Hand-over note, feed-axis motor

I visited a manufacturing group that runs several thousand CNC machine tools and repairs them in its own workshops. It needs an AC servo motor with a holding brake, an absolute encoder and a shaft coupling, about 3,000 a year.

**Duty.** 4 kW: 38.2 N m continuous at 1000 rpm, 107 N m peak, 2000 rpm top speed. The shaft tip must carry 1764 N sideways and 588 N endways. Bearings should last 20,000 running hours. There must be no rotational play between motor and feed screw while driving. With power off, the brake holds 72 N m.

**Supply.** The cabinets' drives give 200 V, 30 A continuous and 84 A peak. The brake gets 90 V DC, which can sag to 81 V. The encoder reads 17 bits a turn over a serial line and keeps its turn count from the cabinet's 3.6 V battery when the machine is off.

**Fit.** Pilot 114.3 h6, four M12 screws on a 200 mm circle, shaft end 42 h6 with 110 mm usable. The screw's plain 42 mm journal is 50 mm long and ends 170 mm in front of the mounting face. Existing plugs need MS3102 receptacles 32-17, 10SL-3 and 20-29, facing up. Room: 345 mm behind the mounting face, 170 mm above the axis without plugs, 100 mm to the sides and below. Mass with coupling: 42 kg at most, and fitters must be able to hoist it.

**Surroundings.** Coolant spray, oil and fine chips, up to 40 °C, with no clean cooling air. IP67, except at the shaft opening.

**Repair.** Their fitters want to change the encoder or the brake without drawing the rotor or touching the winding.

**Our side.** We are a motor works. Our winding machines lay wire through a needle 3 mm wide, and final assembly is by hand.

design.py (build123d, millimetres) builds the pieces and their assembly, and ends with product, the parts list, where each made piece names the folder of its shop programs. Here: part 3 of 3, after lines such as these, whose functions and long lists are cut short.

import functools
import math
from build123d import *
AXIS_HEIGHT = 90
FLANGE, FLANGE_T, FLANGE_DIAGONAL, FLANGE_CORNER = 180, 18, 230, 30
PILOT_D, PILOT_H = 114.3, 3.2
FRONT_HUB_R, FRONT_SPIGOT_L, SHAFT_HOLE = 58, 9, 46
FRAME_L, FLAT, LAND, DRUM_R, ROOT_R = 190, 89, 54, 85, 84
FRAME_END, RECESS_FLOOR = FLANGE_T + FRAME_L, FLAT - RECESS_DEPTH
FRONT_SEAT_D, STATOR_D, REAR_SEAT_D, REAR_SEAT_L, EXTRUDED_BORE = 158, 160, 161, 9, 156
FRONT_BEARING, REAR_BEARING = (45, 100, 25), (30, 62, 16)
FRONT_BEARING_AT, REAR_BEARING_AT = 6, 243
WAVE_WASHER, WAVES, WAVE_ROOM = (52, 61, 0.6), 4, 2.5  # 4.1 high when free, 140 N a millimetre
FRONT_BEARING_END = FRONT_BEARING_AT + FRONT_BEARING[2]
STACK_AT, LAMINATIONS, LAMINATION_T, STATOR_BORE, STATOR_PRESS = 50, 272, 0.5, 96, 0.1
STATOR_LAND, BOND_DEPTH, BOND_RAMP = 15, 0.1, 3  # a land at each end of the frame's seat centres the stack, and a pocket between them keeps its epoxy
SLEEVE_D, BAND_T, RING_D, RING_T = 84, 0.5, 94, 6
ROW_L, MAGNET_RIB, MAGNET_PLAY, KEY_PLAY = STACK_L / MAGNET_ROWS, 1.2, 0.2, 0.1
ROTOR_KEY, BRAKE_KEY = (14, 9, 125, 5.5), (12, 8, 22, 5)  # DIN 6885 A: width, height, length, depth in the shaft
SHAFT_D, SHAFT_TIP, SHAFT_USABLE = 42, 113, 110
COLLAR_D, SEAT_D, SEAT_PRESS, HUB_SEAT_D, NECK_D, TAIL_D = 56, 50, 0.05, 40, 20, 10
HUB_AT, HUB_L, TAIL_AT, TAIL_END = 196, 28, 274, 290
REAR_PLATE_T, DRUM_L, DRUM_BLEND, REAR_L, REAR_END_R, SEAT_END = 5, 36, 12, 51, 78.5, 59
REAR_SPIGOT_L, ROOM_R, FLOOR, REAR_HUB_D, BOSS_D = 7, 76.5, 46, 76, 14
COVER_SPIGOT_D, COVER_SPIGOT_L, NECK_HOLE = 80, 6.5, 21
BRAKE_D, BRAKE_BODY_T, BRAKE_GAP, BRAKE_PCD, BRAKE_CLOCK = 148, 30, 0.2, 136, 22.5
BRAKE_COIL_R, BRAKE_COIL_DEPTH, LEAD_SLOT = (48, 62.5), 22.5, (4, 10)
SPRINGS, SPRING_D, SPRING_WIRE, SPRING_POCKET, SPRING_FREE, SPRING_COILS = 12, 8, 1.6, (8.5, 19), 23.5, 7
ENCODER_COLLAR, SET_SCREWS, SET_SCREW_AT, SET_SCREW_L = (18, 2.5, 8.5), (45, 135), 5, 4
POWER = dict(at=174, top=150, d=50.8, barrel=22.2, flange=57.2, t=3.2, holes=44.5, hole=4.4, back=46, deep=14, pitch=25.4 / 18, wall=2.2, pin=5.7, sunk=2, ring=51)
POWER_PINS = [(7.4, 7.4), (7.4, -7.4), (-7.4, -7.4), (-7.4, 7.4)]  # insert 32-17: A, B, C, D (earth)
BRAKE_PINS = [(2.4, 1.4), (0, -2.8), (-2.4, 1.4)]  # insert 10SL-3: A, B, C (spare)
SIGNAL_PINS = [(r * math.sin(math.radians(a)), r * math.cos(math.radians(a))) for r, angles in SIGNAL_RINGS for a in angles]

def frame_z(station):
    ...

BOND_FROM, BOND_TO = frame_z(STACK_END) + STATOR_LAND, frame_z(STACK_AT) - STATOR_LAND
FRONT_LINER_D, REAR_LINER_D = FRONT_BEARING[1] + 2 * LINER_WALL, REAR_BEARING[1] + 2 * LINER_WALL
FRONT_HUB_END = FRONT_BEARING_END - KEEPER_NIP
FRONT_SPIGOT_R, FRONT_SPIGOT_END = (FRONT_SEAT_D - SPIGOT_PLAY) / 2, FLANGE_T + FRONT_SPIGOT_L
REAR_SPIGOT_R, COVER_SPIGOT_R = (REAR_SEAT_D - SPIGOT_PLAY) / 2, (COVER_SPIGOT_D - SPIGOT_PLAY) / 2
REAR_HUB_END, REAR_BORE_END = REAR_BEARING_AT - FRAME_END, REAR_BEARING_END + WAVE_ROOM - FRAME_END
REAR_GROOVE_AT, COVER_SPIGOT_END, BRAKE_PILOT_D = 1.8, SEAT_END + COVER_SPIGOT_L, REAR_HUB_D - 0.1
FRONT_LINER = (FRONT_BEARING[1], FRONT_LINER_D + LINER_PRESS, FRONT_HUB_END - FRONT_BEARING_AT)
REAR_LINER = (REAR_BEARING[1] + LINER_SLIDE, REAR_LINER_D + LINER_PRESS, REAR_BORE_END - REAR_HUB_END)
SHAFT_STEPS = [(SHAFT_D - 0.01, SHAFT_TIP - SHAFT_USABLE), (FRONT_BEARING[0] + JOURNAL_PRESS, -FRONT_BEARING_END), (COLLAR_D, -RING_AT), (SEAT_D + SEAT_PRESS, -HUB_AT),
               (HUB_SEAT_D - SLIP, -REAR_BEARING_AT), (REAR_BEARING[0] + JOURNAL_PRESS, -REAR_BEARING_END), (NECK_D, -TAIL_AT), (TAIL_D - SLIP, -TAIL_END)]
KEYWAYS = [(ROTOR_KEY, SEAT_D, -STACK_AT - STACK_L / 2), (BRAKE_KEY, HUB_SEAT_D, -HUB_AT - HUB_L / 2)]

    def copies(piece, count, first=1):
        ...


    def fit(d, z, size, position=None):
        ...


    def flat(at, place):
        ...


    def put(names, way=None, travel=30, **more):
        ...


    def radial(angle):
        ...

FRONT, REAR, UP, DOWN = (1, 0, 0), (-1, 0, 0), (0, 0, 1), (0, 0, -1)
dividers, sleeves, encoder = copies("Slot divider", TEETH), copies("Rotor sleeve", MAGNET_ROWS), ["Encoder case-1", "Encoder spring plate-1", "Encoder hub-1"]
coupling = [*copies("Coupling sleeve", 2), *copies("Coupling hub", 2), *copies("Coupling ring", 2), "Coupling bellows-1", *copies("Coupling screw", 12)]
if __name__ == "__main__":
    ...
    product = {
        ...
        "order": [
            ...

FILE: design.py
            {"group": "brake", "steps": [
                put("Brake body-1"), put("Brake coil-1", FRONT), put(copies("Brake spring", SPRINGS), FRONT), put(copies("Brake spacer", 3), FRONT), put("Brake armature-1", FRONT),
                {"group": "friction disc", "steps": [put("Brake disc-1"), put("Brake lining-1", REAR), put("Brake lining-2", FRONT)]},
                put("@friction disc", FRONT), put(copies("Brake shim", 3), FRONT), put("Brake plate-1", FRONT), put(copies("Brake plate screw", 3), FRONT, 35)]},
            {"group": "rear bracket", "steps": [
                put("Rear bracket-1"), put("Rear liner-1", FRONT, 70), put("Rear O-ring-1", FRONT), put("Wave washer-1", FRONT, 70), put("@brake", FRONT, 60), put(copies("Brake screw", 3), FRONT, 65)]},
            put("Frame-1"), put("@stator", REAR, 180), put("Phase grommet-1", UP), put("@rotor", FRONT, 280), put(copies("Front bolt", 4), FRONT, 40),
            put("Brake key-1", path=[[0, 0, 6], [-95, 0, 6]]), put("Brake hub-1", REAR, 100), put("Hub circlip-1", REAR, 75),
            put(["Rear bearing outer ring-1", "Rear bearing inner ring-1"], REAR, 55), put("@rear bracket", REAR, 95), put(copies("Rear bolt", 4), REAR, 85),
            put("Earth lug-1", UP), put("Earth washer-1", UP), put("Earth screw-1", UP), put("Pedestal gasket-1", UP), put("Power pedestal-1", UP), put("Power O-ring-1", UP),
            put(["Power receptacle-1", *copies("Power pin", len(POWER_PINS))], UP), put(copies("Pedestal screw", 4), UP, 70),
            put("Brake grommet-1", UP), put("Box gasket-1", UP), put("Brake box-1", UP), put(copies("Box screw", 4), UP), put("Brake O-ring-1", UP),
            put(["Brake receptacle-1", *copies("Brake pin", len(BRAKE_PINS))], UP), put(copies("Receptacle screw", 4), UP),
            put(encoder, REAR), put(copies("Encoder screw", 2), REAR, 40), *[put(name, radial(180 - a), 25) for name, a in zip(copies("Hub set screw", 2), SET_SCREWS)],
            put("Harness plug-1", DOWN, 15), put("Cover gasket-1", REAR, 40), put(copies("Gasket washer", 4), REAR),
            {"group": "cover", "steps": [put("Encoder cover-1"), put("Encoder O-ring-1", UP), put(["Encoder receptacle-1", *copies("Encoder pin", len(SIGNAL_PINS))], UP),
                                         put(copies("Receptacle screw", 4, 5), UP)]},
            put("@cover", REAR, 50), put(copies("Cover screw", 4), REAR, 55),
            put("Rating plate-1", UP), put(copies("Eyebolt", 2), UP), put(coupling, FRONT, 60),
        ],
        # The four lengths that set the wave washer's room add to 0.3 either way
        "tolerances": {
            "Frame": {"general": "ISO 2768-mK", "datums": [[0, ROOT_R, 0], [0, REAR_SEAT_D / 2, REAR_SEAT_L / 2]],
                      "features": [fit(REAR_SEAT_D, REAR_SEAT_L / 2, "H7"), *[fit(STATOR_D, z, "H7", 0.03) for z in (BOND_FROM - STATOR_LAND / 2, BOND_TO + STATOR_LAND / 2)], fit(FRONT_SEAT_D, FRAME_L - 5, "H7", 0.03), flat((0, ROOT_R, FRAME_L), 0.1),
                                   flat((0, FLAT, FRAME_L - 10), 0.03), flat((0, RECESS_FLOOR, frame_z(POWER["at"])), 0.03)]},
            "Front bracket": {"general": "ISO 2768-mK", "datums": [[0, ROOT_R, -FLANGE_T], [0, FRONT_SPIGOT_R, -FLANGE_T - 1.5]],
                              "features": [fit(2 * FRONT_SPIGOT_R, -FLANGE_T - 1.5, "js7"), fit(FRONT_LINER_D, -FLANGE_T, "H7", 0.03), fit(PILOT_D, PILOT_H / 2, [-0.025, 0], 0.04),
                                           flat((0, FRONT_BEARING[1] / 2 - 3, -FRONT_BEARING_AT), 0.05), flat((0, FRONT_HUB_R - 2.5, -FRONT_HUB_END), 0.03)]},

            "Rear bracket": {"general": "ISO 2768-mK", "datums": [[0, ROOT_R, 0], [0, REAR_SPIGOT_R, -1]],
                             "features": [fit(2 * REAR_SPIGOT_R, -1, "js7"), fit(REAR_LINER_D, FLOOR, "H7", 0.03), fit(BRAKE_PILOT_D, FLOOR - 3, "js8", 0.05), fit(2 * COVER_SPIGOT_R, SEAT_END + 2, "js8"),
                                          flat((0, WAVE_WASHER[0] / 2, REAR_BORE_END), 0.05), flat((0, BRAKE_COIL_R[1], FLOOR), 0.1)]},
            "Shaft": {"general": "ISO 2768-mK", "datums": [[0, COLLAR_D / 2 - 3, -FRONT_BEARING_END], [0, SHAFT_STEPS[1][0] / 2, -FLANGE_T]],
                      "features": [fit(SHAFT_STEPS[0][0], SHAFT_TIP / 2, [-0.006, 0.01], 0.02), fit(SHAFT_STEPS[1][0], -FLANGE_T, "js5"), fit(SHAFT_STEPS[3][0], -STACK_AT, "js5", 0.02),
                                   fit(SHAFT_STEPS[4][0], -REAR_BEARING_AT + 5, "js6", 0.02), fit(SHAFT_STEPS[5][0], -REAR_BEARING_AT - 5, "js5", 0.02), fit(SHAFT_STEPS[7][0], -TAIL_AT - 5, "js6", 0.02),
                                   flat((0, HUB_SEAT_D / 2 - 2, -REAR_BEARING_AT), 0.1),
                                   *[flat((side * width / 2, d / 2 - depth + 1, z), 0.02) for (width, _, _, depth), d, z in KEYWAYS for side in (1, -1)]]},
            "Stator lamination": {"general": "ISO 2768-mK", "features": [fit(STATOR_D + STATOR_PRESS, LAMINATION_T / 2, [-0.06, 0.06])]},
            "Brake hub": {"general": "ISO 2768-mK", "features": [{"at": [0, HUB_SEAT_D / 2, HUB_L / 2], "size": "H7"}, *[flat((HUB_SEAT_D / 2 + 2, side * BRAKE_KEY[0] / 2, HUB_L / 2), 0.015) for side in (1, -1)]]},
            **{piece: {"general": "ISO 2768-mK", "features": [fit(bore, length / 2, "H6"), fit(outside, length / 2, "js7")]} for piece, (bore, outside, length) in (
                ("Front liner", FRONT_LINER), ("Rear liner", REAR_LINER))},
            "Rotor sleeve": {"general": "ISO 2768-mK", "datums": [[0, SLEEVE_D / 2 - 5, 0], [0, SEAT_D / 2, ROW_L / 2]], "features": [fit(SEAT_D, ROW_L / 2, "H7"), flat((0, SLEEVE_D / 2 - 5, ROW_L), 0.2)]},
            **{piece: {"general": "ISO 2768-mK", "features": [fit(bore, z, band)]} for piece, bore, z, band in (
                ("Balance ring", SEAT_D, RING_T / 2, "H6"), ("Brake body", REAR_HUB_D, FLOOR - REAR_HUB_END, "H8"), ("Encoder cover", COVER_SPIGOT_D, COVER_SPIGOT_L / 2, "H8"))},
        },
        "show": [{"move": {"brake": BRAKE_GAP}, "seconds": 0.4}, {"move": {"shaft": 90}, "seconds": 0.7}, {"move": {"shaft": 180}, "seconds": 0.7},
                 {"move": {"shaft": 1080}, "seconds": 2}, {"move": {"shaft": 0}, "seconds": 2}, {"move": {"brake": 0}, "seconds": 0.4}],
        "spec": {"grams": 36800, "volts": 200, "watts": 4000, "ip": 67, "rpm": 2000, "mates": [["Front bracket-1", "PCD 200"]],
                 "loads": [{"on": "Shaft-1", "newtons": 1764, "way": DOWN, "at": [SHAFT_TIP, 0, AXIS_HEIGHT]}, {"on": "Shaft-1", "newtons": 588, "way": REAR, "at": [SHAFT_TIP, 0, AXIS_HEIGHT]},
                           {"joint": "shaft", "newton_metres": 107}]},
    }
